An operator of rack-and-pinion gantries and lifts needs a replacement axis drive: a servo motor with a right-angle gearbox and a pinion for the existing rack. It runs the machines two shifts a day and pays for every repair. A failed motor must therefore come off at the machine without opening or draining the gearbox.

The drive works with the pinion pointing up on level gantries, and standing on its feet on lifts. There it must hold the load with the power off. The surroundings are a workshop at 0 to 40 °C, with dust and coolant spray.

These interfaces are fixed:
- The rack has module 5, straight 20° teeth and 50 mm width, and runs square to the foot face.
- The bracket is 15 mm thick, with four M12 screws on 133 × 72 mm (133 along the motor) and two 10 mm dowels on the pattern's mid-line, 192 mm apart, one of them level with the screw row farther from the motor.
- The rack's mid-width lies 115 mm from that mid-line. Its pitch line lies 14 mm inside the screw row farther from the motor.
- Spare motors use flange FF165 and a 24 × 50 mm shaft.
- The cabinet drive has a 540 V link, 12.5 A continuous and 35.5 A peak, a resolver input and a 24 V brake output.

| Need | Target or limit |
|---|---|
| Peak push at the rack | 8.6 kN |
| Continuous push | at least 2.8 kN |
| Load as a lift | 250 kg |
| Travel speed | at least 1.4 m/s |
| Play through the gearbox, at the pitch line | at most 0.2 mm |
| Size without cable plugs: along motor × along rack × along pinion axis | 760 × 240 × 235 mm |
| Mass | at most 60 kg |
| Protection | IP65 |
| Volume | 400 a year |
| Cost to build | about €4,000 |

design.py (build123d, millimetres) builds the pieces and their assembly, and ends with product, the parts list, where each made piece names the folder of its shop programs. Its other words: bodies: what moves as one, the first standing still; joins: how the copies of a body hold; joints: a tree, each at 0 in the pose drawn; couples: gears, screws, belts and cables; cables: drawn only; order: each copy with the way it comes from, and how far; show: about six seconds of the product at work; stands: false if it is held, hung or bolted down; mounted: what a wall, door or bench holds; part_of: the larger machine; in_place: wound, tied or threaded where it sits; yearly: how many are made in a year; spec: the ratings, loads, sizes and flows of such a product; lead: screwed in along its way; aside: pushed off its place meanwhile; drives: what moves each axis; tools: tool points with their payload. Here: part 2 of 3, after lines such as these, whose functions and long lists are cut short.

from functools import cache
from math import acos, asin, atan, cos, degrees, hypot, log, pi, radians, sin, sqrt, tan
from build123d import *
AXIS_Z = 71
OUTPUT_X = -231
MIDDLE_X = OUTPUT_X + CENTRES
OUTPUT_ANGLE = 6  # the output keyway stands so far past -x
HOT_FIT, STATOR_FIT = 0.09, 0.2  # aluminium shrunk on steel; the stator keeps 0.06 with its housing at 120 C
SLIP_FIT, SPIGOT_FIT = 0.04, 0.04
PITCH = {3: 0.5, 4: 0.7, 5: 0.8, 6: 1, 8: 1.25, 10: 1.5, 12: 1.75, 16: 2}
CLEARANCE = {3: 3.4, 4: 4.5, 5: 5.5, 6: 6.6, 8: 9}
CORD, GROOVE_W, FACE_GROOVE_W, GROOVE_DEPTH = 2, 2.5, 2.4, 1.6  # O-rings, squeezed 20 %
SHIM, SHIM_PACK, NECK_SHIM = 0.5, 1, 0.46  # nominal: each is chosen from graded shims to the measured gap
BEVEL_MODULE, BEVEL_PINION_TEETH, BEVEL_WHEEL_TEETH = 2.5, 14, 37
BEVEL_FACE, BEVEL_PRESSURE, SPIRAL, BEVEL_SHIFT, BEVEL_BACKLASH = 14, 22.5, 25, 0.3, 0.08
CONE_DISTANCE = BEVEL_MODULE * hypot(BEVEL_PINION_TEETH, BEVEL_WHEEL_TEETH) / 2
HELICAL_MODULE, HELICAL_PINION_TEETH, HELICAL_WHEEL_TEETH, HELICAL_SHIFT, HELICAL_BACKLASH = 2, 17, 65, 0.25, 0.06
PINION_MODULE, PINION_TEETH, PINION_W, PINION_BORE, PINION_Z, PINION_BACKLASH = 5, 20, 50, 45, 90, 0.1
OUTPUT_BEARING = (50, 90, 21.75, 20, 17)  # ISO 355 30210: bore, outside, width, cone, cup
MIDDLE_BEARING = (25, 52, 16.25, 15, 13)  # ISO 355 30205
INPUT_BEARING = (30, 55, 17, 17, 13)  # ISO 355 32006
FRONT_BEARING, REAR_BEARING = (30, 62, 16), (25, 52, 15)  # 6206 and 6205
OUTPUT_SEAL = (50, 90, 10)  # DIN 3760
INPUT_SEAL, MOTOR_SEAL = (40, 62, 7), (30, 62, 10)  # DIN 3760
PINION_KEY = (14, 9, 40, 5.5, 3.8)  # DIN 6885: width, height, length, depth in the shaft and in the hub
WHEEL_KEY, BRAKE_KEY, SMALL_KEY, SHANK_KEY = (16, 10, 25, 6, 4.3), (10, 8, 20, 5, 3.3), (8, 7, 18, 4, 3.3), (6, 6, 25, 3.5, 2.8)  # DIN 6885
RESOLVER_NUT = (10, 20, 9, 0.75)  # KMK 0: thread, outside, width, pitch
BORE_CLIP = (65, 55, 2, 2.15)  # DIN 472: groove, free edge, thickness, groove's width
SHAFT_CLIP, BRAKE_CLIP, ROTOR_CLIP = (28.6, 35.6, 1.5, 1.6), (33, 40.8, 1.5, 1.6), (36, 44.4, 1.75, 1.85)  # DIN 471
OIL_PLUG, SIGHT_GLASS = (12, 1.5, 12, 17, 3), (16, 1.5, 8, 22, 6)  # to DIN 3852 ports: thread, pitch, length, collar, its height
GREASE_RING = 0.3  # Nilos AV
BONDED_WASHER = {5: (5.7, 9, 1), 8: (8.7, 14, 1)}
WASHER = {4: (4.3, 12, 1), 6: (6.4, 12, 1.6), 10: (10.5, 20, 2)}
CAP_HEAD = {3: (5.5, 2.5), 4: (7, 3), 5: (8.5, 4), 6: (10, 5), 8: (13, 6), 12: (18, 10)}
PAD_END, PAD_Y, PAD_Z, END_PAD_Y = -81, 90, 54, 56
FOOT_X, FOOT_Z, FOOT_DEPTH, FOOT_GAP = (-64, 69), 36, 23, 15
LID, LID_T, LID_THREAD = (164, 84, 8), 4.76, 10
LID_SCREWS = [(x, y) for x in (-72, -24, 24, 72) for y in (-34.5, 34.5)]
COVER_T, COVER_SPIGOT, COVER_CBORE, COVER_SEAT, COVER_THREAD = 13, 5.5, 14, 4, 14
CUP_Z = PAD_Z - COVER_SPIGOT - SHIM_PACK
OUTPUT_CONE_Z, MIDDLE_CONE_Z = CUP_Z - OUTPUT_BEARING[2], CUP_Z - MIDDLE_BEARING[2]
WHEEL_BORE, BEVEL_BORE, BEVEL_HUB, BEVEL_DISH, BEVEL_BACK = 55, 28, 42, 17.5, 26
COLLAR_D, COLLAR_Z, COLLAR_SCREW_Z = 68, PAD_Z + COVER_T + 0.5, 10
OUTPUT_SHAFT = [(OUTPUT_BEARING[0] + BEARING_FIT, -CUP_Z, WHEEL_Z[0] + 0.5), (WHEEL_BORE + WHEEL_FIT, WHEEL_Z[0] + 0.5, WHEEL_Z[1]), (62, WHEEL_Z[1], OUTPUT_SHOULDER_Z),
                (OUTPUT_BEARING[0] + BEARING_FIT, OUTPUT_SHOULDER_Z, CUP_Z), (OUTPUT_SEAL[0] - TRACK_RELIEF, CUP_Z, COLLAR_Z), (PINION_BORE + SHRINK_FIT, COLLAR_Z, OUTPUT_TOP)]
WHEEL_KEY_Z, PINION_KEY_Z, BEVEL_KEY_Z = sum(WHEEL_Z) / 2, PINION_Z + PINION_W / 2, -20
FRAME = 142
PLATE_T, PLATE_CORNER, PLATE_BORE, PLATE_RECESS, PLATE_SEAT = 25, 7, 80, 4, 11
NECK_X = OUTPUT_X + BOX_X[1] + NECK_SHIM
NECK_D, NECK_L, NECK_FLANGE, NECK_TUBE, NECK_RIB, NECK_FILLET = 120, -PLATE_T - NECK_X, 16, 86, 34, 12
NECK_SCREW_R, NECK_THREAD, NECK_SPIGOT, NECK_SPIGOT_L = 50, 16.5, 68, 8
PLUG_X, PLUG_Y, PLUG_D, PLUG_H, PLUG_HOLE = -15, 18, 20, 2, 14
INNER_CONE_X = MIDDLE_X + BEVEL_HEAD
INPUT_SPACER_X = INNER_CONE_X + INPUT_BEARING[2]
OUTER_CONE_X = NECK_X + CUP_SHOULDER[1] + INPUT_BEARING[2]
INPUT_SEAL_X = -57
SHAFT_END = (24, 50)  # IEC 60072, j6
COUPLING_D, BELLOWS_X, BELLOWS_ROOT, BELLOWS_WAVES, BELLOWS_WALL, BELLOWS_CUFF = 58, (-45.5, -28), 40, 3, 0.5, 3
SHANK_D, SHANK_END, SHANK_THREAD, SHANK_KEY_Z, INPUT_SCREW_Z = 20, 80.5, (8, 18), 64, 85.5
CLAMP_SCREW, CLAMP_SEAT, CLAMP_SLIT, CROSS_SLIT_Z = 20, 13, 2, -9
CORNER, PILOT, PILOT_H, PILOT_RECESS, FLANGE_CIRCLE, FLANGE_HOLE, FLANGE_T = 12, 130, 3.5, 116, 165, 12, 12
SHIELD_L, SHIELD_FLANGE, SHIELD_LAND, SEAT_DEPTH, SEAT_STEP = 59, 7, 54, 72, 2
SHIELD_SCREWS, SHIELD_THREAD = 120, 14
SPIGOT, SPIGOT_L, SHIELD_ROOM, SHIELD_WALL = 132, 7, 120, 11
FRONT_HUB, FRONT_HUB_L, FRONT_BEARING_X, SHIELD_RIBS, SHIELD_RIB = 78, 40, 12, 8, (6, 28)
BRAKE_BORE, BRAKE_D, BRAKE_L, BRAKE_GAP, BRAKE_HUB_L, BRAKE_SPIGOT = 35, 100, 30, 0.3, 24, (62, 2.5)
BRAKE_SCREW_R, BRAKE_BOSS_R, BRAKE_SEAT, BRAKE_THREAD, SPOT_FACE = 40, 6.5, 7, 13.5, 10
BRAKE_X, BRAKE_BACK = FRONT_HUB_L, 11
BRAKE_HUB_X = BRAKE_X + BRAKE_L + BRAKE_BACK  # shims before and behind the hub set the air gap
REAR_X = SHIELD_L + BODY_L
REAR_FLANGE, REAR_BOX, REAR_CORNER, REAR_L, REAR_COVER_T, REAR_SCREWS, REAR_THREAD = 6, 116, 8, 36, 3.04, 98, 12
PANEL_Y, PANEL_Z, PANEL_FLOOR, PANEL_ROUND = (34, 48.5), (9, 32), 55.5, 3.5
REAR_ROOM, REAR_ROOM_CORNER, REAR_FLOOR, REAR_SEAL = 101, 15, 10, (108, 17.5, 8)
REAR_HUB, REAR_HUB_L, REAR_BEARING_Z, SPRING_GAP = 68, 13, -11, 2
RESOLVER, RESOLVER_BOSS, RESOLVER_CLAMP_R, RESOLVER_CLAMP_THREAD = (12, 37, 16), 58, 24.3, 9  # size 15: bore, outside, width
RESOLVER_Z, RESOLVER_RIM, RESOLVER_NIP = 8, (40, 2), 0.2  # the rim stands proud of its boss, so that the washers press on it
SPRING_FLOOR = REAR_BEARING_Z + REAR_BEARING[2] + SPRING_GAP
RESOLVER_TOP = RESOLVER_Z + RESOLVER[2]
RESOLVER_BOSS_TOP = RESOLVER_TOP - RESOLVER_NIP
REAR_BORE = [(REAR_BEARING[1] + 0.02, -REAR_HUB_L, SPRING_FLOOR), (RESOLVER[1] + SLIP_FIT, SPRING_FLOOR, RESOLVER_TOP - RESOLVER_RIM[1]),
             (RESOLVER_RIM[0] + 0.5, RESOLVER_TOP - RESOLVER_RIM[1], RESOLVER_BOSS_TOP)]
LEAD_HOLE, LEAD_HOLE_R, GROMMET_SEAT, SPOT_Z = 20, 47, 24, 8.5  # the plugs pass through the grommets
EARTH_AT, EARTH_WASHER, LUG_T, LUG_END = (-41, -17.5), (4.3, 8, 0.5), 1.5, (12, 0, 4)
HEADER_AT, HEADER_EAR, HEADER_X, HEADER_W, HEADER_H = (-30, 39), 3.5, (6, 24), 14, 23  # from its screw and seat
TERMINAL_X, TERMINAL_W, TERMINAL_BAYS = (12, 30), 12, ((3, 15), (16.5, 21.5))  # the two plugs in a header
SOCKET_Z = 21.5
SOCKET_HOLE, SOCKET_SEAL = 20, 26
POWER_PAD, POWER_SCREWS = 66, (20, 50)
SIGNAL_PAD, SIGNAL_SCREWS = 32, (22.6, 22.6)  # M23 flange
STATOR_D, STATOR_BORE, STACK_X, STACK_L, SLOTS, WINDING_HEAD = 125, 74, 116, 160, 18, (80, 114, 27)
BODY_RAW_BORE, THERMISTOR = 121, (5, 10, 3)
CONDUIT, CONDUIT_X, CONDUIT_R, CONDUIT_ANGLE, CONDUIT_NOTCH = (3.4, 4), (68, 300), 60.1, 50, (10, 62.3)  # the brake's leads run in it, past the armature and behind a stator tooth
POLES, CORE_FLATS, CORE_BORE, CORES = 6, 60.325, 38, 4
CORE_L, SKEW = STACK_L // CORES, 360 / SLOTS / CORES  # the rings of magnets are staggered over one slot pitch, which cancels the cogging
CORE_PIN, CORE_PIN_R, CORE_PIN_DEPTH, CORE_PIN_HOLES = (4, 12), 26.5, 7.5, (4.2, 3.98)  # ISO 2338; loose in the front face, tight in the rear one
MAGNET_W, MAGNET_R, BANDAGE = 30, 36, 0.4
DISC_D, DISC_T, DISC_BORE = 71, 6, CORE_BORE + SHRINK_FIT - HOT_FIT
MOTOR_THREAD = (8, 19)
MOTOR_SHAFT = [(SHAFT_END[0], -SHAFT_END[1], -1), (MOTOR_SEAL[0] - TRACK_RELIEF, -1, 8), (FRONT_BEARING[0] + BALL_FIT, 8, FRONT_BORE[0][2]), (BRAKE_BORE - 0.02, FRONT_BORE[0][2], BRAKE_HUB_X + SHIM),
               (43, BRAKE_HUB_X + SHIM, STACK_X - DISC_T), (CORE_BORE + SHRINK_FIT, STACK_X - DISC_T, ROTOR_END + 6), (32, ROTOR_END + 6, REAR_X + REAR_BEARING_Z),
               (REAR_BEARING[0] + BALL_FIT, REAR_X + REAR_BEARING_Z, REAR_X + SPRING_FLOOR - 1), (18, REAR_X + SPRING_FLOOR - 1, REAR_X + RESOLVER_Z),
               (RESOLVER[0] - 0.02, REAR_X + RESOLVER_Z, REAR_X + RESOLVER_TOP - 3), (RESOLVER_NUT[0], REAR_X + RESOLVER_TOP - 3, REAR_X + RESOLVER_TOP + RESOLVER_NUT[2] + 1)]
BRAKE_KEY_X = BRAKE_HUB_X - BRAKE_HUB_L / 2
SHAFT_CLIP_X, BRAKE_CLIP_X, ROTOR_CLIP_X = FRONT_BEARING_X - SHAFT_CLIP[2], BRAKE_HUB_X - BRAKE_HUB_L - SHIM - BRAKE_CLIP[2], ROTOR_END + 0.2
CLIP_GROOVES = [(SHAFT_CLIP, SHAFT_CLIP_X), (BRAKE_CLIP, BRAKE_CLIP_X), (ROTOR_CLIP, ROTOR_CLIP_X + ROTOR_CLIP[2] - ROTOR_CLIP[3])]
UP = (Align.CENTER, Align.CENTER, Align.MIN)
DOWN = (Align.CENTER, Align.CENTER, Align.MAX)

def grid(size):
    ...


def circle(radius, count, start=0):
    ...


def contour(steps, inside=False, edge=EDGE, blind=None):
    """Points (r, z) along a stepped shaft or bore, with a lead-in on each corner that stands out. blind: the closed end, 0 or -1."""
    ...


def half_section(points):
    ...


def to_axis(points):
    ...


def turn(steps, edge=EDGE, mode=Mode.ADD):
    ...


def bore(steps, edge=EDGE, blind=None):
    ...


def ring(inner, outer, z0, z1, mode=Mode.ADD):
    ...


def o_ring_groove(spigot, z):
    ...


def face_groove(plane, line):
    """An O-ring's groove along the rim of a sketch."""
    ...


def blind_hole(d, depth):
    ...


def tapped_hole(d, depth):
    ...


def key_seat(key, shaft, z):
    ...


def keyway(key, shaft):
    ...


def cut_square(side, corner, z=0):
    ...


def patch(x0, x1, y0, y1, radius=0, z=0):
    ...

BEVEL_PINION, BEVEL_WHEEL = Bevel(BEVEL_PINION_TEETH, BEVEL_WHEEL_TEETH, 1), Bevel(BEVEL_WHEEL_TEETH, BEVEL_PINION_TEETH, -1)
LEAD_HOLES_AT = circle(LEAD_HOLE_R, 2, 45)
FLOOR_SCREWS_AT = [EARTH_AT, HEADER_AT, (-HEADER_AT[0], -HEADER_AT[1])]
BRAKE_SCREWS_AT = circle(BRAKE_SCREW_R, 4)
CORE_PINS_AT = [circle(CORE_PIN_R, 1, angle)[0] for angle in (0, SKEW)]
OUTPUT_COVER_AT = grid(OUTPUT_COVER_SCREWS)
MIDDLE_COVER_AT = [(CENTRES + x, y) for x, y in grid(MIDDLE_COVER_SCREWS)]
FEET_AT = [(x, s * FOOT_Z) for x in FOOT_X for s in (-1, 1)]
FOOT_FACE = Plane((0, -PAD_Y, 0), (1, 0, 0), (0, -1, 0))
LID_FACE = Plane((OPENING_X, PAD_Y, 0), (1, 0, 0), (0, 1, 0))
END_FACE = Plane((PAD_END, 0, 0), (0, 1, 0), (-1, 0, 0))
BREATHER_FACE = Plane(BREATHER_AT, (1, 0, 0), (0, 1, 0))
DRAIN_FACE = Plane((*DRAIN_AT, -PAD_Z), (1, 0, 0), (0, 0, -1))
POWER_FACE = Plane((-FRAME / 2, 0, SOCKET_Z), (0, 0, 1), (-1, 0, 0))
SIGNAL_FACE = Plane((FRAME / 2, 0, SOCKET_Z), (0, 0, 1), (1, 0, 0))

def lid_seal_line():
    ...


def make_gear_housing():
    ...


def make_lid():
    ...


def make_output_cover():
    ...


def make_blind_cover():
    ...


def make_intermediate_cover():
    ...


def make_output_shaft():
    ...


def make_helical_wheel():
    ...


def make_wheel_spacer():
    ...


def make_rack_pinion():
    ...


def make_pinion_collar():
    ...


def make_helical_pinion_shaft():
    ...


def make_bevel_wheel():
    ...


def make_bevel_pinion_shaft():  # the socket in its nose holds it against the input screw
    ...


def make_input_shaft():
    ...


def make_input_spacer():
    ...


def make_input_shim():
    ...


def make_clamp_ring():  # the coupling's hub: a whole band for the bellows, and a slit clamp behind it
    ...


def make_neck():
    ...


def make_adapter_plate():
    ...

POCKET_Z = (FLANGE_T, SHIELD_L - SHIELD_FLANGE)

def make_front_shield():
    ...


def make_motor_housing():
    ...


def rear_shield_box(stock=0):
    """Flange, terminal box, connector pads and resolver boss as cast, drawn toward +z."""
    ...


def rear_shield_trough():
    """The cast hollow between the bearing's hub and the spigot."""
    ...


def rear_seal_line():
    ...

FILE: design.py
def rear_panel(side):
    """A sunk panel beside the power connector's pad, from the pad's centre."""
    return patch(PANEL_Z[0] - SOCKET_Z, PANEL_Z[1] - SOCKET_Z, side * PANEL_Y[0], side * PANEL_Y[1], PANEL_ROUND)


def make_rear_shield():
    with BuildPart() as shield:
        add(rear_shield_box())
        Box(FRAME, 2 * FRAME, 4 * REAR_L, mode=Mode.INTERSECT)
        revolve(to_axis(contour([(SPIGOT - SPIGOT_FIT, -SPIGOT_L, 0)], blind=-1)), Axis.Z)
        Cylinder(LEAD_HOLE_R, REAR_HUB_L, align=DOWN)
        revolve(rear_shield_trough(), Axis.Z, mode=Mode.SUBTRACT)
        bore(REAR_BORE[:2], blind=-1)
        bore(REAR_BORE[2:], blind=0)
        o_ring_groove(SPIGOT, -SPIGOT_L / 2)
        with Locations((0, 0, REAR_FLOOR + 3)):
            with Locations(FLOOR_SCREWS_AT):
                blind_hole(SPOT_FACE, REAR_FLOOR + 3 - SPOT_Z)
                blind_hole(4, REAR_FLOOR + SPIGOT_L)
            with Locations(LEAD_HOLES_AT):
                blind_hole(GROMMET_SEAT, REAR_FLOOR + 3 - SPOT_Z)
                blind_hole(LEAD_HOLE, REAR_FLOOR + SPIGOT_L)
        for s in (-1, 1):
            extrude(POWER_FACE * rear_panel(s), PANEL_FLOOR - FRAME / 2, mode=Mode.SUBTRACT)
        with GridLocations(SHIELD_SCREWS, SHIELD_SCREWS, 2, 2):
            Hole(CLEARANCE[6] / 2)
        with Locations((0, 0, RESOLVER_BOSS_TOP)), Locations(circle(RESOLVER_CLAMP_R, 3, 60)):
            tapped_hole(4, RESOLVER_CLAMP_THREAD)
        with Locations((0, 0, REAR_L)), GridLocations(REAR_SCREWS, REAR_SCREWS, 2, 2):
            tapped_hole(5, REAR_THREAD)
        face_groove(Plane.XY.offset(REAR_L), rear_seal_line())
        for face, screws, d in ((POWER_FACE, POWER_SCREWS, 4), (SIGNAL_FACE, SIGNAL_SCREWS, 3)):
            with Locations(face):
                blind_hole(SOCKET_HOLE, abs(face.origin.X) - REAR_ROOM / 2 + 4)
                with Locations(grid(screws)):
                    tapped_hole(d, 2 * d + 1)
    return shield.part


def rear_cover_outline():
    with BuildSketch() as sketch:
        add(cut_square(REAR_BOX - 1, REAR_CORNER - 0.5))
        fillet(sketch.vertices(), 2)
        with GridLocations(REAR_SCREWS, REAR_SCREWS, 2, 2):
            Circle(CLEARANCE[5] / 2, mode=Mode.SUBTRACT)
    return sketch.sketch


def make_rear_cover():
    with BuildPart() as cover:
        extrude(rear_cover_outline(), REAR_COVER_T)
    return cover.part


def make_motor_shaft():
    with BuildPart() as shaft:
        turn(MOTOR_SHAFT)
        for clip, x in CLIP_GROOVES:
            ring(*clip[:2], x, x + clip[3], Mode.SUBTRACT)
        extrude(key_seat(BRAKE_KEY, BRAKE_BORE, BRAKE_KEY_X), BRAKE_KEY[1], mode=Mode.SUBTRACT)
        with Locations(Location((0, 0, -SHAFT_END[1]), (180, 0, 0))):
            tapped_hole(*MOTOR_THREAD)
    return shaft.part


def make_rotor_core():
    with BuildPart() as core:
        with BuildSketch():
            RegularPolygon(CORE_FLATS / 2, POLES, major_radius=False)
        extrude(amount=CORE_L)
        bore([(CORE_BORE, 0, CORE_L)])
        for spot, d, top in zip(CORE_PINS_AT, CORE_PIN_HOLES, (CORE_PIN_DEPTH, CORE_L)):
            with Locations((*spot, top)):
                blind_hole(d, CORE_PIN_DEPTH)
    return core.part


def make_balancing_disc():
    with BuildPart() as disc:
        turn([(DISC_D, 0, DISC_T)])
        bore([(DISC_BORE, 0, DISC_T)])
    return disc.part


# ---- Bought parts
def hex_socket(flats, top, depth):
    with BuildSketch(Plane.XY.offset(top)) as socket:
        RegularPolygon(flats / 2, 6, major_radius=False)
    extrude(socket.sketch, -depth, mode=Mode.SUBTRACT)


@cache
def make_cap_screw(d, length):  # ISO 4762
    head, key = CAP_HEAD[d]
    with BuildPart() as screw:
        Cylinder(head / 2, d, align=UP)
        Cylinder(d / 2, length, align=DOWN)
        ends = screw.edges().filter_by(GeomType.CIRCLE).sort_by(Axis.Z)
        chamfer([ends[0], ends[-1]], d / 10)
        hex_socket(key, d, 0.55 * d)
    return screw.part


def make_motor_bolt():  # ISO 4017 M10x25
    with BuildPart() as bolt:
        with BuildSketch():
            RegularPolygon(16 / 2, 6, major_radius=False)
        extrude(amount=6.4)
        revolve(to_axis([(9.5, 0), (9.5, 5.4), (7.8, 6.4)]), Axis.Z, mode=Mode.INTERSECT)
        revolve(to_axis(contour([(10, -25, 0)], blind=-1)), Axis.Z)
    return bolt.part


def make_set_screw():  # ISO 4026 M8x10
    with BuildPart() as screw:
        turn([(8, -10, 0)])
        hex_socket(4, 0, 4)
    return screw.part


def make_core_pin():
    with BuildPart() as pin:
        turn([(CORE_PIN[0], 0, CORE_PIN[1])], edge=0.4)
    return pin.part


@cache
def make_washer(inner, outer, thickness):
    with BuildPart() as washer:
        ring(inner, outer, 0, thickness)
    return washer.part


@cache
def make_o_ring(spigot):
    with BuildPart() as o_ring:
        Torus((spigot - CORD) / 2, CORD / 2)
    return o_ring.part


def make_face_o_ring(line):  # as it lies in its groove
    path = line.wire()
    with BuildPart() as o_ring:
        with BuildSketch(Plane(path @ 0, z_dir=path % 0)):
            Circle(CORD / 2)
        sweep(path=path)
    return o_ring.part


def make_grommet():
    r, rim = LEAD_HOLE / 2, GROMMET_SEAT / 2 - 0.1
    with BuildPart() as grommet:
        revolve(half_section([(r - 1, -2.5), (r, -2.5), (r + 0.7, -0.4), (r, -0.4), (r, SPOT_Z), (rim, SPOT_Z), (rim, REAR_FLOOR), (r - 1, REAR_FLOOR)]), Axis.Z)
    return grommet.part


@cache
def make_key(key):
    with BuildPart() as bar:
        with BuildSketch(Plane.YZ):
            SlotOverall(key[2], key[0], rotation=90)
        extrude(amount=key[1])
    return bar.part


def make_circlip(size):  # without its eyes
    groove, edge, width, _ = size
    with BuildPart() as clip:
        ring(min(groove, edge), max(groove, edge), 0, width)
        extrude(patch(0, groove, -2, 2), width, mode=Mode.SUBTRACT)
    return clip.part


def raceway(bearing):
    """The large and the small end of a cup's raceway, as (r, z)."""
    d, outside, width, _, cup = bearing
    return (outside / 2 - (outside - d) * 0.07, width - cup), (outside / 2 - (outside - d) * 0.18, width)


@cache
def make_taper_cone(bearing):  # inner ring with rollers and cage; its back at z = 0
    d, outside, _, cone, _ = bearing
    (r0, z0), (r1, z1) = raceway(bearing)
    rib, end = d / 2 + (outside - d) * 0.22, cone - 1.5
    with BuildPart() as inner:
        revolve(to_axis([(rib, 0), (rib, 2), (r0 - 0.03, z0), (r0 - 0.03 + (r1 - r0) * (end - z0) / (z1 - z0), end), (rib - 2, end), (rib - 2, cone)]), Axis.Z)
        bore([(d, 0, cone)], edge=1)
    return inner.part


@cache
def make_taper_cup(bearing):
    large, small = raceway(bearing)
    with BuildPart() as cup:
        turn([(bearing[1], large[1], small[1])], edge=0.8)
        revolve(to_axis([large, small]), Axis.Z, mode=Mode.SUBTRACT)
    return cup.part


def make_grease_ring(bearing):  # it turns with the cone, and its lip runs on the cup's face
    d, outside, *_ = bearing
    (r, z), t = raceway(bearing)[0], GREASE_RING
    knee, lip = d / 2 + (outside - d) * 0.3, (r + outside / 2 - 0.8 - t) / 2
    with BuildPart() as grease_ring:
        revolve(half_section([(d / 2 + 0.05, -t), (knee, -t), (lip + t, z - 2.5 - t), (lip + t, z), (lip, z), (lip, z - 2.5), (knee, 0), (d / 2 + 0.05, 0)]), Axis.Z)
    return grease_ring.part


def make_bellows():
    length, crest, root = BELLOWS_X[1] - BELLOWS_X[0], (COUPLING_D + BELLOWS_WALL) / 2, (BELLOWS_ROOT + BELLOWS_WALL) / 2
    step = (length - 3) / (2 * BELLOWS_WAVES - 1)
    waves = [(r, 1.5 + k * step) for k in range(2 * BELLOWS_WAVES) for r in (crest, root)[::(-1) ** k]]
    with BuildPart() as bellows:
        with BuildSketch(Plane.XZ):
            with BuildLine():
                FilletPolyline((crest, -BELLOWS_CUFF), *waves, (crest, length + BELLOWS_CUFF), radius=1.2)
            trace(line_width=BELLOWS_WALL)
        revolve(axis=Axis.Z)
    return bellows.part


def make_ball_ring(bearing, outer):
    d, outside, width = bearing
    split_d = d + 0.32 * (outside - d)
    with BuildPart() as race:
        turn([(outside if outer else split_d, 0, width)], edge=0.6)
        bore([(split_d + 0.1 if outer else d, 0, width)], edge=0.6)
        with Locations((0, 0, width / 2)):  # the row of balls, and its track
            Torus(split_d / 2 + 3, 4 if outer else 4.03, mode=Mode.ADD if outer else Mode.SUBTRACT)
    return race.part


def make_lip_seal(d, outside, width, notches=0):  # open side at z = 0; the rubber rim is 0.2 over its seat
    r, big = d / 2, outside / 2 + 0.1
    with BuildPart() as seal:
        revolve(half_section([(big - 0.6, 0), (big, 0.6), (big, width - 0.6), (big - 0.6, width), (r + 0.3, width), (r + 1, width - 3), (r - 0.2, 3), (r - 0.2, 2.5), (r + 1, 1.5),
                              (r + 3, 1.5), (r + 3, width - 2.5), (big - 2.5, width - 2.5), (big - 2.5, 0)]), Axis.Z)
        if notches:
            with Locations((0, 0, width)), PolarLocations(big - 7, notches):
                Box(6, 1.2, 0.8, align=DOWN, mode=Mode.SUBTRACT)
    return seal.part


def make_locknut(size):
    d, outside, width, _ = size
    with BuildPart() as nut:
        revolve(half_section([(d / 2, 0), (0.42 * outside, 0), (outside / 2, 2), (outside / 2, width), (d / 2, width)]), Axis.Z)
        with PolarLocations(outside / 2, 4):
            Box(4, 4, width, align=UP, mode=Mode.SUBTRACT)
    return nut.part


def make_oil_plug():
    d, _, length, collar, height = OIL_PLUG
    with BuildPart() as plug:
        turn([(d, -length, 0), (collar, 0, height)])
        hex_socket(6, height, 7)
    return plug.part


def make_breather():
    d, _, length, collar, _ = OIL_PLUG
    with BuildPart() as breather:
        with BuildSketch():
            RegularPolygon(collar / 2, 6, major_radius=False)
        extrude(amount=6)
        turn([(d, -length, 9)])
        bore([(4, -length, 0)], blind=-1)
    return breather.part


def make_sight_glass():
    d, _, length, flats, height = SIGHT_GLASS
    with BuildPart() as glass:
        with BuildSketch():
            RegularPolygon(flats / 2, 6, major_radius=False)
        extrude(amount=height)
        revolve(to_axis(contour([(d, -length, 0)], blind=-1)), Axis.Z)
        bore([(d - 5, -length, 1)], blind=-1)
        bore([(d - 3, height - 1, height)], blind=0)
    return glass.part


def make_access_plug():
    with BuildPart() as plug:
        turn([(PLUG_HOLE + 0.4, -8, 0), (PLUG_D, 0, PLUG_H)])
        bore([(PLUG_HOLE - 3, -8, 0)], blind=-1)
    return plug.part


def stator_slots(openings):
    r = STATOR_BORE / 2
    with BuildSketch() as sketch, PolarLocations(0, SLOTS):
        Polygon((r + 2, -3.2), (r + 16, -5.6), (r + 17.5, -4), (r + 17.5, 4), (r + 16, 5.6), (r + 2, 3.2), align=None)
        if openings:
            Polygon((r - 1, -1.2), (r + 3, -1.2), (r + 3, 1.2), (r - 1, 1.2), align=None)
    return sketch.sketch


def make_stator_stack():
    with BuildPart() as stack:
        ring(STATOR_BORE, STATOR_D + STATOR_FIT, 0, STACK_L)
        extrude(stator_slots(True), STACK_L, mode=Mode.SUBTRACT)
        with BuildSketch(), Locations(circle(CONDUIT_R + CONDUIT[1] / 2, 1, CONDUIT_ANGLE)):
            SlotCenterToCenter(CONDUIT[1], CONDUIT[1] + 0.06, rotation=CONDUIT_ANGLE)
        extrude(amount=STACK_L, mode=Mode.SUBTRACT)
    return stack.part


def make_stator_winding():
    inner, outer, length = WINDING_HEAD
    with BuildPart() as winding:
        for z in (-length, STACK_L + 3):
            revolve(Plane.XZ * patch(inner / 2, outer / 2, z, z + length - 3, 5), Axis.Z)
        extrude(Pos(0, 0, -9) * stator_slots(False), STACK_L + 18)
    return winding.part


def make_thermistor():
    with BuildPart() as bead:
        Box(*THERMISTOR, align=UP)
    return bead.part


def make_earth_lug():
    with BuildPart() as lug:
        ring(4.3, 9, 0, LUG_T)
        extrude(patch(3.7, 4.3, -1.2, 1.2), 4)
        with BuildSketch(Plane.YZ.offset(3.7)), Locations((0, LUG_END[2])):
            Circle(2.2)
        extrude(amount=LUG_END[0] - 3.7)
    return lug.part


def make_magnet():
    with BuildPart() as magnet:
        with BuildSketch():
            Circle(MAGNET_R)
            add(patch(CORE_FLATS / 2, MAGNET_R + 1, -MAGNET_W / 2, MAGNET_W / 2), mode=Mode.INTERSECT)
        extrude(amount=CORE_L)
    return magnet.part


def make_header():
    with BuildPart() as header:
        Cylinder(SPOT_FACE / 2 - 0.5, HEADER_EAR, align=UP)
        extrude(patch(0, HEADER_X[0], -4, 4, z=2), HEADER_EAR - 2)
        extrude(patch(*HEADER_X, -HEADER_W / 2, HEADER_W / 2, z=2), HEADER_H - 2)
        Hole(CLEARANCE[4] / 2)
        for bay in TERMINAL_BAYS:
            add(make_terminal_plug(bay), mode=Mode.SUBTRACT)
    return header.part


@cache
def make_terminal_plug(bay):  # one cut corner keys it; without its contacts and latch
    with BuildPart() as plug:
        with BuildSketch(Plane.YZ.offset(TERMINAL_X[0])) as section:
            add(patch(-TERMINAL_W / 2, TERMINAL_W / 2, *bay))
            chamfer(section.vertices().sort_by_distance((TERMINAL_W, bay[1], 0))[0], 2)
        extrude(amount=TERMINAL_X[1] - TERMINAL_X[0])
    return plug.part


def make_brake_magnet():
    with BuildPart() as magnet:
        turn([(BRAKE_SPIGOT[0] - SLIP_FIT, -BRAKE_SPIGOT[1], 0), (BRAKE_D, 0, BRAKE_L)])
        bore([(56, -BRAKE_SPIGOT[1], BRAKE_L)])
        ring(72, 86, BRAKE_L - 1, BRAKE_L, Mode.SUBTRACT)
        with Locations(Rot(180, 0, 0)), Locations(BRAKE_SCREWS_AT):
            tapped_hole(5, BRAKE_THREAD)
    return magnet.part


def make_brake_armature():  # hub, leaf spring and armature disc
    face = BRAKE_BACK - BRAKE_GAP
    with BuildPart() as armature:
        turn([(80, 0, 5), (BRAKE_D, 5, face), (48, face, BRAKE_HUB_L)])
        bore([(BRAKE_BORE, 0, BRAKE_HUB_L)])
        extrude(keyway(BRAKE_KEY, BRAKE_BORE), BRAKE_HUB_L, mode=Mode.SUBTRACT)
    return armature.part


def make_resolver(outer):
    d, outside, width = RESOLVER
    with BuildPart() as resolver:
        turn([(outside, 0, width - RESOLVER_RIM[1]), (RESOLVER_RIM[0], width - RESOLVER_RIM[1], width)] if outer else [(21, 0, width)])
        bore([(21.6 if outer else d, 0, width)])
    return resolver.part


FOOT_PLATE, FOOT_PLATE_T, ELBOW_Z, ELBOW_D, BARREL_Z, BARREL_D, MOUTH_X = (29, 62), 3, 7, 34, 25, 36, -55  # angled M40 receptacle


def flange_groove():
    ring(SOCKET_SEAL - CORD - GROOVE_W, SOCKET_SEAL - CORD + GROOVE_W, 0, GROOVE_DEPTH, Mode.SUBTRACT)


def make_connector_foot():
    with BuildPart() as foot:
        with BuildSketch():
            RectangleRounded(*FOOT_PLATE, 3)
        extrude(amount=ELBOW_Z)
        for x, y in grid(POWER_SCREWS):
            extrude(patch(x * 0.5, x * 2, y * 0.8, y * 2, 4, FOOT_PLATE_T), ELBOW_Z, mode=Mode.SUBTRACT)
        with Locations(grid(POWER_SCREWS)):
            Hole(CLEARANCE[4] / 2)
        Cylinder(SOCKET_HOLE / 2 - 0.2, 6, align=DOWN)
        flange_groove()
    return foot.part


def make_connector_shell():
    r, barrel = BARREL_D / 2, Plane((0, 0, BARREL_Z), (0, 0, 1), (-1, 0, 0))
    mitre = Plane((0, 0, BARREL_Z), z_dir=(1, 0, -1))
    with BuildPart() as elbow:
        with Locations((0, 0, ELBOW_Z)):
            Cylinder(ELBOW_D / 2, BARREL_D + 2, align=UP)
        split(bisect_by=mitre.offset(-1))
    with BuildPart() as shell:
        with BuildSketch(barrel.offset(-r)):
            Circle(r)
            Rectangle(r + 1, 14, align=(Align.MIN, Align.CENTER))
        extrude(amount=r - MOUTH_X - 14)
        split(bisect_by=mitre, keep=Keep.BOTTOM)
        add(elbow.part)
        mouth = contour([(35, -MOUTH_X - 15, -MOUTH_X - 11), (39, -MOUTH_X - 11, -MOUTH_X - 5), (37, -MOUTH_X - 5, -MOUTH_X - 3), (39, -MOUTH_X - 3, -MOUTH_X)])
        revolve(barrel * to_axis(mouth), Axis(barrel.origin, barrel.z_dir))
        with Locations(barrel.offset(-MOUTH_X)):
            blind_hole(34, 5)
            blind_hole(31, 24)
        with Locations(barrel.offset(2)), Locations([circle(r, 1, s * a)[0] for a in (40, 55, 70) for s in (-1, 1)]):
            Cylinder(0.9, 36, align=UP)
        extrude(patch(-39, -28, -5, 5, 1, BARREL_Z + r + 0.5), 1, mode=Mode.SUBTRACT)
        with Locations((11, 0, BARREL_Z + r + 1)):
            blind_hole(8.5, 1)
            Cylinder(3.7, 1, align=DOWN)
            Box(4, 1, 2, mode=Mode.SUBTRACT)
            Box(1, 4, 2, mode=Mode.SUBTRACT)
    return shell.part


def make_connector_insert():
    with BuildPart() as insert:
        Cylinder(31 / 2, 18, align=UP)
        with Locations((0, 0, 18)):
            blind_hole(28, 8)
        with PolarLocations(9, 4, 45):
            Cylinder(1.8, 17, align=UP)
        with PolarLocations(7, 4):
            Cylinder(1, 17, align=UP)
    return insert.part


def make_feedback_socket():
    with BuildPart() as socket:
        with BuildSketch():
            RectangleRounded(28, 28, 3)
            with Locations(grid(SIGNAL_SCREWS)):
                Circle(CLEARANCE[3] / 2, mode=Mode.SUBTRACT)
        extrude(amount=FOOT_PLATE_T)
        turn([(SOCKET_HOLE - 0.4, -5, 1), (21, 1, 10), (23, 10, 21)])
        bore([(19, 8, 21)], blind=0)
        flange_groove()
        with Locations(circle(6.5, 9) + circle(2.5, 3)):
            Cylinder(0.5, 16, align=UP)
    return socket.part

def make_wave_spring():  # 3.5 high when free; drawn 0.3 higher than its gap
    rise = SPRING_GAP + 0.3 - 0.5
    wave = [(x, rise * (1 - cos(2 * pi * x / 24)) / 2) for x in range(-30, 31, 3)]
    with BuildPart() as spring:
        with BuildSketch(Plane.XZ):
            with BuildLine():
                low, high = Spline(wave), Spline([(x, z + 0.5) for x, z in wave])
                Line(low @ 0, high @ 0)
                Line(low @ 1, high @ 1)
            make_face()
        extrude(amount=30, both=True)
        ring(43, 51, -1, SPRING_GAP + 1, Mode.INTERSECT)
    return spring.part


# ---- Places
def along(x):
    """A piece's z along the motor axis, its origin at x."""
    return Location(Plane((x, 0, AXIS_Z), (0, 1, 0), (1, 0, 0)))


def spots(place, points, z=0):
    return [place * Pos(x, y, z) for x, y in points]


def keyed(place, key, shaft, z):
    return place * Pos(shaft / 2 - key[3], 0, z)


def copies(name, count, first=1):
    return [f"{name}-{k}" for k in range(first, first + count)]


FLIP, HALF_TURN = Rot(180, 0, 0), Rot(0, 0, 180)
GEARBOX, MIDDLE = Pos(OUTPUT_X, 0, AXIS_Z), Pos(MIDDLE_X, 0, AXIS_Z)
HELICAL_RATIO, BEVEL_RATIO = -HELICAL_WHEEL_TEETH / HELICAL_PINION_TEETH, BEVEL_WHEEL_TEETH / BEVEL_PINION_TEETH
OUTPUT, INTERMEDIATE = GEARBOX * Rot(0, 0, 180 + OUTPUT_ANGLE), MIDDLE * Rot(0, 0, 180 + OUTPUT_ANGLE * HELICAL_RATIO)
INPUT = along(MIDDLE_X) * Rot(0, 0, (180 / BEVEL_PINION_TEETH + OUTPUT_ANGLE * HELICAL_RATIO * BEVEL_RATIO) % (360 / BEVEL_PINION_TEETH))
REAR = along(REAR_X)
EARTH = REAR * Pos(*EARTH_AT, SPOT_Z + EARTH_WASHER[2]) * Rot(0, 0, 90)
HEADERS = [REAR * Rot(0, 0, angle) * Pos(*HEADER_AT, SPOT_Z) for angle in (0, 180)]
CORE_PLACES = [along(STACK_X + k * CORE_L) * Rot(0, 0, k * SKEW) for k in range(CORES)]
MAGNET_PLACES = [core * Rot(0, 0, 360 * (k + 0.5) / POLES) for core in CORE_PLACES for k in range(POLES)]
SIDES = (Location(), FLIP)
POWER, SIGNAL = REAR * Location(POWER_FACE), REAR * Location(SIGNAL_FACE)
BARREL = POWER * Pos(MOUTH_X, 0, BARREL_Z) * Rot(0, -90, 0)
HEAD_END = STACK_X + STACK_L + WINDING_HEAD[2]
LEAD_R = sum(WINDING_HEAD[:2]) / 4

if __name__ == "__main__":
    intermediate_cover, rotor_core, balancing_disc = make_intermediate_cover(), make_rotor_core(), make_balancing_disc()
    magnet, motor_bolt, grommet, core_pin, header = make_magnet(), make_motor_bolt(), make_grommet(), make_core_pin(), make_header()
    corners, flange_holes = grid((SHIELD_SCREWS, SHIELD_SCREWS)), circle(FLANGE_CIRCLE / 2, 4, 45)
    shield_seats = spots(along(POCKET_Z[1]) * FLIP, corners) + spots(REAR, corners, REAR_FLANGE)
    resolver_clamps = spots(REAR, circle(RESOLVER_CLAMP_R, 3, 60), RESOLVER_TOP)
    assembly = Compound(children=[
        GEARBOX * make_gear_housing(),  # Gear housing-1
        GEARBOX * Location(LID_FACE.offset(-GROOVE_DEPTH / 2)) * make_face_o_ring(lid_seal_line()),  # Lid O-ring-1
        GEARBOX * Location(LID_FACE) * make_lid(),  # Lid-1
        *[p * make_cap_screw(6, 12) for p in spots(GEARBOX * Location(LID_FACE), LID_SCREWS, LID_T)],  # Lid screw
        GEARBOX * Location(DRAIN_FACE) * make_oil_plug(),  # Oil plug-1
        GEARBOX * Location(BREATHER_FACE) * make_breather(),  # Breather-1
        GEARBOX * Location(END_FACE) * make_sight_glass(),  # Sight glass-1
        *[p * make_cap_screw(12, 35) for p in spots(GEARBOX * Location(FOOT_FACE), FEET_AT, FOOT_GAP)],  # Foot screw
        GEARBOX * Pos(0, 0, PAD_Z) * make_output_cover(),  # Output cover-1
        GEARBOX * FLIP * Pos(0, 0, PAD_Z) * make_blind_cover(),  # Blind cover-1
        *[MIDDLE * side * HALF_TURN * Pos(0, 0, PAD_Z) * intermediate_cover for side in SIDES],  # Intermediate cover
        *[p * make_cap_screw(8, 16) for side in SIDES for p in spots(GEARBOX * side, OUTPUT_COVER_AT + MIDDLE_COVER_AT, PAD_Z + COVER_SEAT)],  # Cover screw
        *[GEARBOX * side * Pos(0, 0, PAD_Z - COVER_SPIGOT / 2) * make_o_ring(OUTPUT_BEARING[1]) for side in SIDES],  # Output O-ring
        *[MIDDLE * side * Pos(0, 0, PAD_Z - COVER_SPIGOT / 2) * make_o_ring(MIDDLE_BEARING[1]) for side in SIDES],  # Intermediate O-ring
        *[GEARBOX * side * Pos(0, 0, CUP_Z) * make_washer(78, OUTPUT_BEARING[1] - 0.2, SHIM_PACK) for side in SIDES],  # Output shim
        *[MIDDLE * side * Pos(0, 0, CUP_Z) * make_washer(42, MIDDLE_BEARING[1] - 0.2, SHIM_PACK) for side in SIDES],  # Intermediate shim
        *[GEARBOX * side * Pos(0, 0, OUTPUT_CONE_Z) * make_taper_cup(OUTPUT_BEARING) for side in SIDES],  # Output bearing cup
        *[GEARBOX * side * Pos(0, 0, OUTPUT_CONE_Z) * make_taper_cone(OUTPUT_BEARING) for side in SIDES],  # Output bearing cone
        *[MIDDLE * side * Pos(0, 0, MIDDLE_CONE_Z) * make_taper_cup(MIDDLE_BEARING) for side in SIDES],  # Intermediate bearing cup
        *[MIDDLE * side * Pos(0, 0, MIDDLE_CONE_Z) * make_taper_cone(MIDDLE_BEARING) for side in SIDES],  # Intermediate bearing cone
        GEARBOX * Pos(0, 0, OUTPUT_CONE_Z) * make_grease_ring(OUTPUT_BEARING),  # Output grease ring-1
        MIDDLE * Pos(0, 0, MIDDLE_CONE_Z) * make_grease_ring(MIDDLE_BEARING),  # Intermediate grease ring-1
        GEARBOX * Pos(0, 0, PAD_Z + COVER_T - OUTPUT_SEAL[2]) * make_lip_seal(*OUTPUT_SEAL, notches=16),  # Output seal-1
        OUTPUT * make_output_shaft(),  # Output shaft-1
        OUTPUT * Pos(0, 0, WHEEL_KEY_Z) * make_helical_wheel(),  # Helical wheel-1
        keyed(OUTPUT, WHEEL_KEY, WHEEL_BORE, WHEEL_KEY_Z) * make_key(WHEEL_KEY),  # Wheel key-1
        OUTPUT * Pos(0, 0, -OUTPUT_CONE_Z) * make_wheel_spacer(),  # Wheel spacer-1
        GEARBOX * Pos(0, 0, COLLAR_Z) * make_pinion_collar(),  # Pinion collar-1
        GEARBOX * Pos(0, -OUTPUT_SHAFT[-1][0] / 2 - 10, COLLAR_Z + COLLAR_SCREW_Z) * Rot(90, 0, 0) * make_set_screw(),  # Set screw-1
        keyed(OUTPUT, PINION_KEY, PINION_BORE, PINION_KEY_Z) * make_key(PINION_KEY),  # Pinion key-1
        OUTPUT * Pos(0, 0, PINION_Z) * make_rack_pinion(),  # Rack pinion-1
        INTERMEDIATE * make_helical_pinion_shaft(),  # Helical pinion shaft-1
        INTERMEDIATE * FLIP * make_bevel_wheel(),  # Bevel wheel-1
        keyed(INTERMEDIATE, SMALL_KEY, BEVEL_BORE, BEVEL_KEY_Z) * make_key(SMALL_KEY),  # Small key-1
        INPUT * make_bevel_pinion_shaft(),  # Bevel pinion shaft-1
        keyed(INPUT, SHANK_KEY, SHANK_D, SHANK_KEY_Z) * make_key(SHANK_KEY),  # Input key-1
        INPUT * make_input_shaft(),  # Input shaft-1
        along(INPUT_SPACER_X) * make_input_spacer(),  # Input spacer-1
        INPUT * Pos(0, 0, INPUT_SCREW_Z) * make_washer(*BONDED_WASHER[8]),  # Input washer-1
        INPUT * Pos(0, 0, INPUT_SCREW_Z + BONDED_WASHER[8][2]) * make_cap_screw(8, 20),  # Input screw-1
        along(NECK_X - NECK_SHIM) * make_input_shim(),  # Input shim-1
        *[p * make_taper_cup(INPUT_BEARING) for p in (along(INNER_CONE_X), along(OUTER_CONE_X) * FLIP)],  # Input bearing cup
        *[p * make_taper_cone(INPUT_BEARING) for p in (along(INNER_CONE_X), along(OUTER_CONE_X) * FLIP)],  # Input bearing cone
        along(INPUT_SEAL_X) * make_lip_seal(*INPUT_SEAL),  # Input seal-1
        along(NECK_X) * make_neck(),  # Neck-1
        along(NECK_X - NECK_SPIGOT_L / 2) * make_o_ring(NECK_SPIGOT),  # Neck O-ring-1
        *[p * make_cap_screw(8, 25) for p in spots(along(NECK_X), circle(NECK_SCREW_R, 4, 45), NECK_FLANGE)],  # Neck screw
        along(BELLOWS_X[0]) * make_bellows(),  # Bellows-1
        along(PLUG_X) * make_clamp_ring(),  # Clamp ring-1
        Pos(PLUG_X, CLAMP_SCREW, AXIS_Z + CLAMP_SEAT) * make_cap_screw(8, 25),  # Clamp screw-1
        along(-PLATE_T) * make_adapter_plate(),  # Adapter plate-1
        *[p * make_cap_screw(8, 25) for p in spots(along(-PLATE_T), circle(NECK_SCREW_R, 4), PLATE_SEAT)],  # Plate screw
        Pos(PLUG_X, PLUG_Y, AXIS_Z + FRAME / 2) * make_access_plug(),  # Access plug-1
        along(0) * make_front_shield(),  # Front shield-1
        *[p * make_washer(*WASHER[10]) for p in spots(along(FLANGE_T), flange_holes)],  # Motor washer
        *[p * motor_bolt for p in spots(along(FLANGE_T), flange_holes, WASHER[10][2])],  # Motor bolt
        along(SHIELD_L) * make_motor_housing(),  # Motor housing-1
        REAR * make_rear_shield(),  # Rear shield-1
        *[along(x) * make_o_ring(SPIGOT) for x in (SHIELD_L + SPIGOT_L / 2, REAR_X - SPIGOT_L / 2)],  # Shield O-ring
        *[p * make_washer(*WASHER[6]) for p in shield_seats],  # Shield washer
        *[p * Pos(0, 0, WASHER[6][2]) * make_cap_screw(6, 20) for p in shield_seats],  # Shield screw
        along(STACK_X) * make_stator_stack(),  # Stator stack-1
        along(STACK_X) * make_stator_winding(),  # Stator winding-1
        along(CONDUIT_X[0]) * Pos(circle(CONDUIT_R, 1, CONDUIT_ANGLE)[0]) * make_washer(*CONDUIT, CONDUIT_X[1] - CONDUIT_X[0]),  # Conduit-1
        along(HEAD_END) * Rot(0, 0, 225) * Pos(LEAD_R, 0, 0) * make_thermistor(),  # Thermistor-1
        along(0) * make_motor_shaft(),  # Motor shaft-1
        *[p * rotor_core for p in CORE_PLACES],  # Rotor core
        *[p * Pos(*CORE_PINS_AT[0], -CORE_PIN[1] / 2) * core_pin for p in CORE_PLACES[1:]],  # Core pin
        *[along(x) * balancing_disc for x in (STACK_X - DISC_T, STACK_X + STACK_L)],  # Balancing disc
        *[p * magnet for p in MAGNET_PLACES],  # Rotor magnet
        along(STACK_X) * make_washer(2 * MAGNET_R, 2 * (MAGNET_R + BANDAGE), STACK_L),  # Rotor bandage-1
        along(ROTOR_CLIP_X) * make_circlip(ROTOR_CLIP),  # Rotor circlip-1
        along(FRONT_BEARING_X) * make_ball_ring(FRONT_BEARING, True),  # Front bearing outer ring-1
        along(FRONT_BEARING_X) * make_ball_ring(FRONT_BEARING, False),  # Front bearing inner ring-1
        along(FRONT_BEARING_X - BORE_CLIP[2]) * make_circlip(BORE_CLIP),  # Bore circlip-1
        along(SHAFT_CLIP_X) * make_circlip(SHAFT_CLIP),  # Shaft circlip-1
        along(0) * make_lip_seal(*MOTOR_SEAL),  # Motor seal-1
        along(REAR_X + REAR_BEARING_Z) * make_ball_ring(REAR_BEARING, True),  # Rear bearing outer ring-1
        along(REAR_X + REAR_BEARING_Z) * make_ball_ring(REAR_BEARING, False),  # Rear bearing inner ring-1
        along(REAR_X + SPRING_FLOOR - SPRING_GAP - 0.15) * make_wave_spring(),  # Wave spring-1
        along(BRAKE_X) * make_brake_magnet(),  # Brake magnet-1
        along(BRAKE_HUB_X) * FLIP * make_brake_armature(),  # Brake armature-1
        *[along(BRAKE_HUB_X + x) * make_washer(BRAKE_BORE + 0.2, 45, SHIM) for x in (0, -BRAKE_HUB_L - SHIM)],  # Brake shim
        keyed(along(0), BRAKE_KEY, BRAKE_BORE, BRAKE_KEY_X) * make_key(BRAKE_KEY),  # Brake key-1
        along(BRAKE_CLIP_X) * make_circlip(BRAKE_CLIP),  # Brake circlip-1
        *[p * make_washer(*BONDED_WASHER[5]) for p in spots(along(BRAKE_SEAT) * FLIP, BRAKE_SCREWS_AT)],  # Brake washer
        *[p * make_cap_screw(5, 45) for p in spots(along(BRAKE_SEAT) * FLIP, BRAKE_SCREWS_AT, BONDED_WASHER[5][2])],  # Brake screw
        along(REAR_X + RESOLVER_Z) * make_resolver(True),  # Resolver stator-1
        along(REAR_X + RESOLVER_Z) * make_resolver(False),  # Resolver rotor-1
        along(REAR_X + RESOLVER_TOP) * make_locknut(RESOLVER_NUT),  # Resolver nut-1
        *[p * make_washer(*WASHER[4]) for p in resolver_clamps],  # Resolver washer
        *[p * Pos(0, 0, WASHER[4][2]) * make_cap_screw(4, 8) for p in resolver_clamps],  # Resolver screw
        EARTH * make_earth_lug(),  # Earth lug-1
        EARTH * Pos(0, 0, -EARTH_WASHER[2]) * make_washer(*EARTH_WASHER),  # Earth washer-1
        EARTH * Pos(0, 0, LUG_T) * make_cap_screw(4, 8),  # Earth screw-1
        *[p * grommet for p in spots(REAR, LEAD_HOLES_AT)],  # Grommet
        HEADERS[0] * header,  # Power header-1
        HEADERS[0] * make_terminal_plug(TERMINAL_BAYS[0]),  # Phase plug-1
        HEADERS[0] * make_terminal_plug(TERMINAL_BAYS[1]),  # Brake plug-1
        HEADERS[1] * header,  # Signal header-1
        HEADERS[1] * make_terminal_plug(TERMINAL_BAYS[0]),  # Thermistor plug-1
        HEADERS[1] * make_terminal_plug(TERMINAL_BAYS[1]),  # Resolver plug-1
        *[p * Pos(0, 0, HEADER_EAR) * make_cap_screw(4, 10) for p in HEADERS],  # Header screw
        *[p * Pos(0, 0, GROOVE_DEPTH / 2) * make_o_ring(SOCKET_SEAL) for p in (POWER, SIGNAL)],  # Flange O-ring
        POWER * make_connector_foot(),  # Power connector foot-1
        POWER * make_connector_shell(),  # Power connector shell-1
        BARREL * Pos(0, 0, -24) * make_connector_insert(),  # Power connector insert-1
        BARREL * Pos(0, 0, -12.5) * make_o_ring(38.5),  # Connector O-ring-1
        *[p * make_cap_screw(4, 10) for p in spots(POWER, grid(POWER_SCREWS), FOOT_PLATE_T)],  # Connector screw
        SIGNAL * make_feedback_socket(),  # Feedback socket-1
        *[p * make_cap_screw(3, 8) for p in spots(SIGNAL, grid(SIGNAL_SCREWS), FOOT_PLATE_T)],  # Socket screw
        along(REAR_X + REAR_L - GROOVE_DEPTH / 2) * make_face_o_ring(rear_seal_line()),  # Rear O-ring-1
        along(REAR_X + REAR_L) * make_rear_cover(),  # Rear cover-1
        *[p * make_cap_screw(5, 12) for p in spots(REAR, grid((REAR_SCREWS, REAR_SCREWS)), REAR_L + REAR_COVER_T)],  # Rear cover screw
    ])


# ---- The product
def made(folder, material, finish="steel", **more):
    return {"folder": folder, "material": material, "finish": finish, **more}


def bought(name, grams, finish="steel", material="steel", **more):
    return {"bought": name, "grams": grams, "finish": finish, "material": material, **more}


def thread(male, d, pitch, z0, z1, at=(0, 0)):
    return {"male": male, "d": d, "pitch": pitch, "from": [*at, z0], "to": [*at, z1]}


def put(names, way, travel):
    return {"put": [names] if isinstance(names, str) else names, "from": way, "travel": travel}


def taper_bearing(name, k):
    return [f"{name} bearing cup-{k}", f"{name} bearing cone-{k}"]


def aside(name, first, *steps):
    return {"group": name, "steps": [{"put": [first]}, *steps]}


def at(x, r, angle, way=(1, 0, 0)):
    """A cable's point at radius r from the motor axis; the angle counts from +y toward +z."""
    return ["frame", [x, r * cos(radians(angle)), AXIS_Z + r * sin(radians(angle))], list(way)]


def boxed(side, x, y, z, way):
    """A cable's point in the rear shield's coordinates; side -1 turns it to the signal half."""
    return ["frame", [REAR_X + z, side * x, AXIS_Z + side * y], [way[2], side * way[0], side * way[1]]]


def cable(d, colour, *points):
    return {"d": d, "finish": f"{colour} plastic", "through": list(points)}


def to_plug(side, start, offset, y, z):
    """From start through a grommet, offset from its middle, and over to a plug."""
    x0, y0, face = LEAD_HOLES_AT[0][0] + offset[0], LEAD_HOLES_AT[0][1] + offset[1], HEADER_AT[0] + TERMINAL_X[1]
    first = start or [boxed(side, x0, y0, HEAD_END - REAR_X + (THERMISTOR[2] if side < 0 else 0), ABOVE)]
    return [*first, boxed(side, x0, y0, 2, ABOVE), boxed(side, x0 - 12, y0, z, FORE), boxed(side, face, HEADER_AT[1] + y, z, FORE)]


def to_socket(side, y, z):
    """From a header round the resolver to the terminals of an outer connector."""
    return [boxed(side, HEADER_AT[0] + HEADER_X[0], HEADER_AT[1] + y, z, FORE), boxed(side, -38 - y, 22, z, NEAR), boxed(side, -REAR_ROOM / 2 - 2, y, z, FORE),
            boxed(side, (6 if side > 0 else 5) - FRAME / 2, y, z, FORE)]


def from_brake(angle):
    return [at(BRAKE_X + 12, BRAKE_D / 2, angle, (1, cos(radians(angle)), sin(radians(angle)))), *[at(x, CONDUIT_R, angle) for x in CONDUIT_X]]


BLACK, DARK = "#1c1c1e paint", "blackened steel"
FORE, AFT, ABOVE, BELOW, NEAR, FAR = [-1, 0, 0], [1, 0, 0], [0, 0, 1], [0, 0, -1], [0, -1, 0], [0, 1, 0]
STATOR = "wound stator for frameless servo motor 125 x 74 x 160, 18 slots, 6 poles, 400 V 12.5 A, 17 Nm, class F"
BRAKE, CONNECTOR = "high-torque permanent-magnet holding brake 24 V 26 W, 40 Nm", "M40 angled power connector, 8 poles, 630 V 36 A"
POWER_SET, SIGNAL_SET = "keyed wire-to-wire connector, header and two plugs, 630 V 30 A, 60 A peak", "keyed wire-to-wire connector, header and two plugs, 125 V 3 A"
BEVEL_SET = "of a matched spiral bevel gear set 14:37, module 2.5, case-hardened 60 HRC and lapped"
LOW_BAY_Z, HIGH_BAY_Z = (SPOT_Z + sum(bay) / 2 for bay in TERMINAL_BAYS)
MAGNETS = copies("Rotor magnet", POLES * CORES)
BEVEL_LEAD = 2 * pi * (CONE_DISTANCE - BEVEL_FACE / 2) * tan(BEVEL_PINION.pitch) / tan(radians(SPIRAL))
PITCH_POINT = [OUTPUT_X - PINION_MODULE * PINION_TEETH / 2, 0, AXIS_Z + PINION_KEY_Z]

product = {
    "name": "Servo motor with bevel-helical gearbox and rack pinion",
    "yearly": 400,
    "pieces": {
        "Gear housing": made("gear_housing", "cast iron", BLACK),
        "Lid": made("lid", "mild steel S235", BLACK),
        "Output cover": made("output_cover", "cast iron", BLACK),
        "Blind cover": made("blind_cover", "cast iron", BLACK),
        "Intermediate cover": made("intermediate_cover", "cast iron", BLACK),
        "Output shaft": made("output_shaft", "alloy steel 42CrMo4"),
        "Helical wheel": made("helical_wheel", "case-hardening steel 16MnCr5"),
        "Wheel spacer": made("wheel_spacer", "steel C45"),
        "Rack pinion": made("rack_pinion", "steel C45"),
        "Pinion collar": made("pinion_collar", "steel C45", DARK),
        "Helical pinion shaft": made("helical_pinion_shaft", "case-hardening steel 16MnCr5"),
        "Input shaft": made("input_shaft", "case-hardening steel 16MnCr5"),
        "Input spacer": made("input_spacer", "steel C45"),
        "Clamp ring": made("clamp_ring", "structural steel S355"),
        "Neck": made("neck", "aluminium 6061-T6", BLACK),
        "Adapter plate": made("adapter_plate", "aluminium 7075-T6", BLACK),
        "Front shield": made("front_shield", "aluminium A356", BLACK),
        "Motor housing": made("motor_housing", "aluminium 6063-T6", BLACK),
        "Rear shield": made("rear_shield", "aluminium A356", BLACK),
        "Rear cover": made("rear_cover", "mild steel S235", BLACK),
        "Motor shaft": made("motor_shaft", "steel C45"),
        "Rotor core": made("rotor_core", "free-cutting steel 11SMnPb30"),
        "Balancing disc": made("balancing_disc", "aluminium 6061-T6", "aluminium"),
        "Input shim": made("input_shim", "stainless steel 304"),
        "Bevel wheel": bought("wheel " + BEVEL_SET, 525, material="case-hardening steel 16MnCr5"),
        "Bevel pinion shaft": bought("shank pinion " + BEVEL_SET, 165, material="case-hardening steel 16MnCr5", threads=[thread(False, SHANK_THREAD[0], PITCH[8], SHANK_END, SHANK_END - SHANK_THREAD[1])]),
        "Bellows": bought("two-ply coupling bellows 58 x 40, 3 waves, 60 Nm", 45, "stainless steel", "stainless steel 316"),
        "Stator stack": bought(STATOR, 6800, "#6a6e73 paint"),
        "Stator winding": bought(STATOR, 2700, "copper", "copper"),
        "Thermistor": bought("PTC thermistor 155 C", 0.4, "white plastic", "ceramic"),
        "Rotor magnet": bought("NdFeB N38UH bread-loaf rotor magnet 30 x 40 x 5.8", 43, "nickel"),
        "Core pin": {"bought": "ISO2338 4x12"},
        "Conduit": bought("glass-epoxy tube 4 x 3.4, class H", 1.5, "#c9c08f plastic", "glass-epoxy laminate"),
        "Rotor bandage": bought("resin-bonded glass banding tape 0.4", 26, "#c9c08f plastic", "glass fabric"),
        "Brake magnet": bought(BRAKE, 1000, "zinc steel", threads=[thread(False, 5, PITCH[5], 0, BRAKE_THREAD, p) for p in BRAKE_SCREWS_AT]),
        "Brake armature": bought(BRAKE, 500, DARK),
        "Resolver stator": bought("hollow-shaft resolver size 15, 2 poles, 7 V", 60),
        "Resolver rotor": bought("hollow-shaft resolver size 15, 2 poles, 7 V", 25, "copper"),
        "Power connector foot": bought(CONNECTOR, 45, BLACK, "zinc"),
        "Power connector shell": bought(CONNECTOR, 190, "nickel", "zinc"),
        "Power connector insert": bought(CONNECTOR, 20, "#7a2418 plastic", "PBT-GF30 V0"),
        "Feedback socket": bought("M23 flange socket, 12 poles, 160 V 7 A", 45, "nickel", "zinc"),
        "Power header": bought(POWER_SET, 7, "black plastic", "PA6-GF30 V0"),
        "Phase plug": bought(POWER_SET, 4, "white plastic", "PA6-GF30 V0"),
        "Brake plug": bought(POWER_SET, 1.5, "white plastic", "PA6-GF30 V0"),
        "Signal header": bought(SIGNAL_SET, 6, "black plastic", "PA6-GF30 V0"),
        "Thermistor plug": bought(SIGNAL_SET, 3, "white plastic", "PA6-GF30 V0"),
        "Resolver plug": bought(SIGNAL_SET, 1.5, "white plastic", "PA6-GF30 V0"),
        "Earth lug": bought("ring terminal M4 for 2.5 mm2", 1.2, "tin", "copper"),
        "Output bearing cup": bought("taper roller bearing 30210, 50 x 90 x 21.75", 190),
        "Output bearing cone": bought("taper roller bearing 30210, 50 x 90 x 21.75", 350),
        "Intermediate bearing cup": bought("taper roller bearing 30205, 25 x 52 x 16.25", 55),
        "Intermediate bearing cone": bought("taper roller bearing 30205, 25 x 52 x 16.25", 100),
        # The upper bearings stand above the oil: they and the output seal's lip are packed with grease, which these rings keep in.
        "Output grease ring": bought("Nilos ring 30210 AV", 11, "zinc steel", flexible=True),
        "Intermediate grease ring": bought("Nilos ring 30205 AV", 4, "zinc steel", flexible=True),
        "Input bearing cup": bought("taper roller bearing 32006, 30 x 55 x 17", 55),
        "Input bearing cone": bought("taper roller bearing 32006, 30 x 55 x 17", 115),
        "Front bearing outer ring": bought("ball bearing 6206-2Z C3, 30 x 62 x 16", 140),
        "Front bearing inner ring": bought("ball bearing 6206-2Z C3, 30 x 62 x 16", 60),
        "Rear bearing outer ring": bought("ball bearing 6205-2Z C3, 25 x 52 x 15", 90),
        "Rear bearing inner ring": bought("ball bearing 6205-2Z C3, 25 x 52 x 15", 40),
        "Wave spring": bought("wave spring washer for bearing 6205, 43 x 51 x 0.5, free height 3.5", 2, DARK, "spring steel", flexible=True),
        "Bore circlip": bought("circlip DIN 472 62 x 2", 12, DARK, "spring steel", flexible=True),
        "Shaft circlip": bought("circlip DIN 471 30 x 1.5", 3, DARK, "spring steel", flexible=True),
        "Brake circlip": bought("circlip DIN 471 35 x 1.5", 4, DARK, "spring steel", flexible=True),
        "Rotor circlip": bought("circlip DIN 471 38 x 1.75", 6, DARK, "spring steel", flexible=True),
        "Output seal": bought("radial shaft seal DIN 3760 50 x 90 x 10", 55, "black rubber", "rubber NBR"),
        "Input seal": bought("radial shaft seal DIN 3760 40 x 62 x 7", 20, "#5a3a2c rubber", "rubber FKM"),
        "Motor seal": bought("radial shaft seal DIN 3760 30 x 62 x 10", 30, "#5a3a2c rubber", "rubber FKM"),  # it faces the gearbox, and is packed with grease between its lips
        "Output O-ring": {"bought": "ORING 86x2", "material": "rubber NBR"},
        "Intermediate O-ring": {"bought": "ORING 48x2", "material": "rubber NBR"},
        "Neck O-ring": {"bought": "ORING 64x2", "material": "rubber NBR"},
        "Shield O-ring": {"bought": "ORING 128x2", "material": "rubber FKM"},
        "Connector O-ring": {"bought": "ORING 34.5x2", "material": "rubber NBR"},
        "Flange O-ring": {"bought": "ORING 22x2", "material": "rubber NBR"},
        "Lid O-ring": bought("O-ring 126 x 2, NBR 70", 1.6, "black rubber", "rubber NBR"),
        "Rear O-ring": bought("O-ring 122 x 2, NBR 70", 1.5, "black rubber", "rubber NBR"),
        "Grommet": bought("silicone cable grommet for a 20 mm hole", 1.2, "#b5482e rubber", "silicone"),
        "Brake shim": bought("graded shim rings DIN 988 35 x 45, pack of 0.5", 2.5),
        "Output shim": bought("graded shim rings 78 x 90, pack of 1 in steps of 0.05", 12),
        "Intermediate shim": bought("graded shim rings DIN 988 42 x 52, pack of 1 in steps of 0.05", 6),
        "Wheel key": bought("parallel key DIN 6885 A 16 x 10 x 25", 27),
        "Pinion key": bought("parallel key DIN 6885 A 14 x 9 x 40", 37),
        "Small key": bought("parallel key DIN 6885 A 8 x 7 x 18", 7),
        "Input key": bought("parallel key DIN 6885 A 6 x 6 x 25", 7),
        "Brake key": bought("parallel key DIN 6885 A 10 x 8 x 20", 11),
        "Sight glass": bought("oil sight glass M16x1.5 with NBR seal", 20, "brass", "brass", threads=[thread(True, *SIGHT_GLASS[:2], 0, -SIGHT_GLASS[2])]),
        "Oil plug": bought("magnetic screw plug DIN 908 M12x1.5 with NBR seal", 14, "zinc steel", threads=[thread(True, *OIL_PLUG[:2], 0, -OIL_PLUG[2])]),
        "Breather": bought("gearbox breather M12x1.5 with NBR seal, opens at 0.15 bar", 20, "brass", "brass", threads=[thread(True, *OIL_PLUG[:2], 0, -OIL_PLUG[2])]),
        "Access plug": bought("push-in cover plug for a 14 mm hole", 1, "black plastic", "TPE"),
        # Screws are of class 8.8 unless noted, and go in with medium thread locker.
        "Foot screw": {"bought": "ISO4762 M12x35", "finish": "steel"},  # they clamp the machine's bracket, 15 thick, which is left out
        "Cover screw": {"bought": "ISO4762 M8x16", "finish": DARK},
        "Lid screw": {"bought": "ISO4762 M6x12", "finish": DARK},
        "Neck screw": {"bought": "ISO4762 M8x25", "finish": DARK},
        "Plate screw": {"bought": "ISO4762 M8x25", "finish": DARK},
        "Clamp screw": {"bought": "ISO4762 M8x25", "finish": DARK},  # class 12.9, 39 Nm
        "Set screw": {"bought": "ISO4026 M8x10"},
        "Input screw": {"bought": "ISO4762 M8x20"},  # 20 Nm: it draws pinion, cones and spacer tight
        "Input washer": bought("bonded sealing washer 8.7 x 14 x 1", 0.7, "zinc steel"),
        "Motor bolt": {"bought": "ISO4017 M10x25", "finish": "steel"},
        "Motor washer": {"bought": "ISO7089 M10", "finish": "zinc steel"},
        "Shield screw": {"bought": "ISO4762 M6x20", "finish": DARK},
        "Shield washer": {"bought": "ISO7089 M6", "finish": DARK},
        "Brake screw": {"bought": "ISO4762 M5x45"},
        "Brake washer": bought("bonded sealing washer 5.7 x 9 x 1", 0.3, "zinc steel"),
        "Header screw": {"bought": "ISO4762 M4x10"},
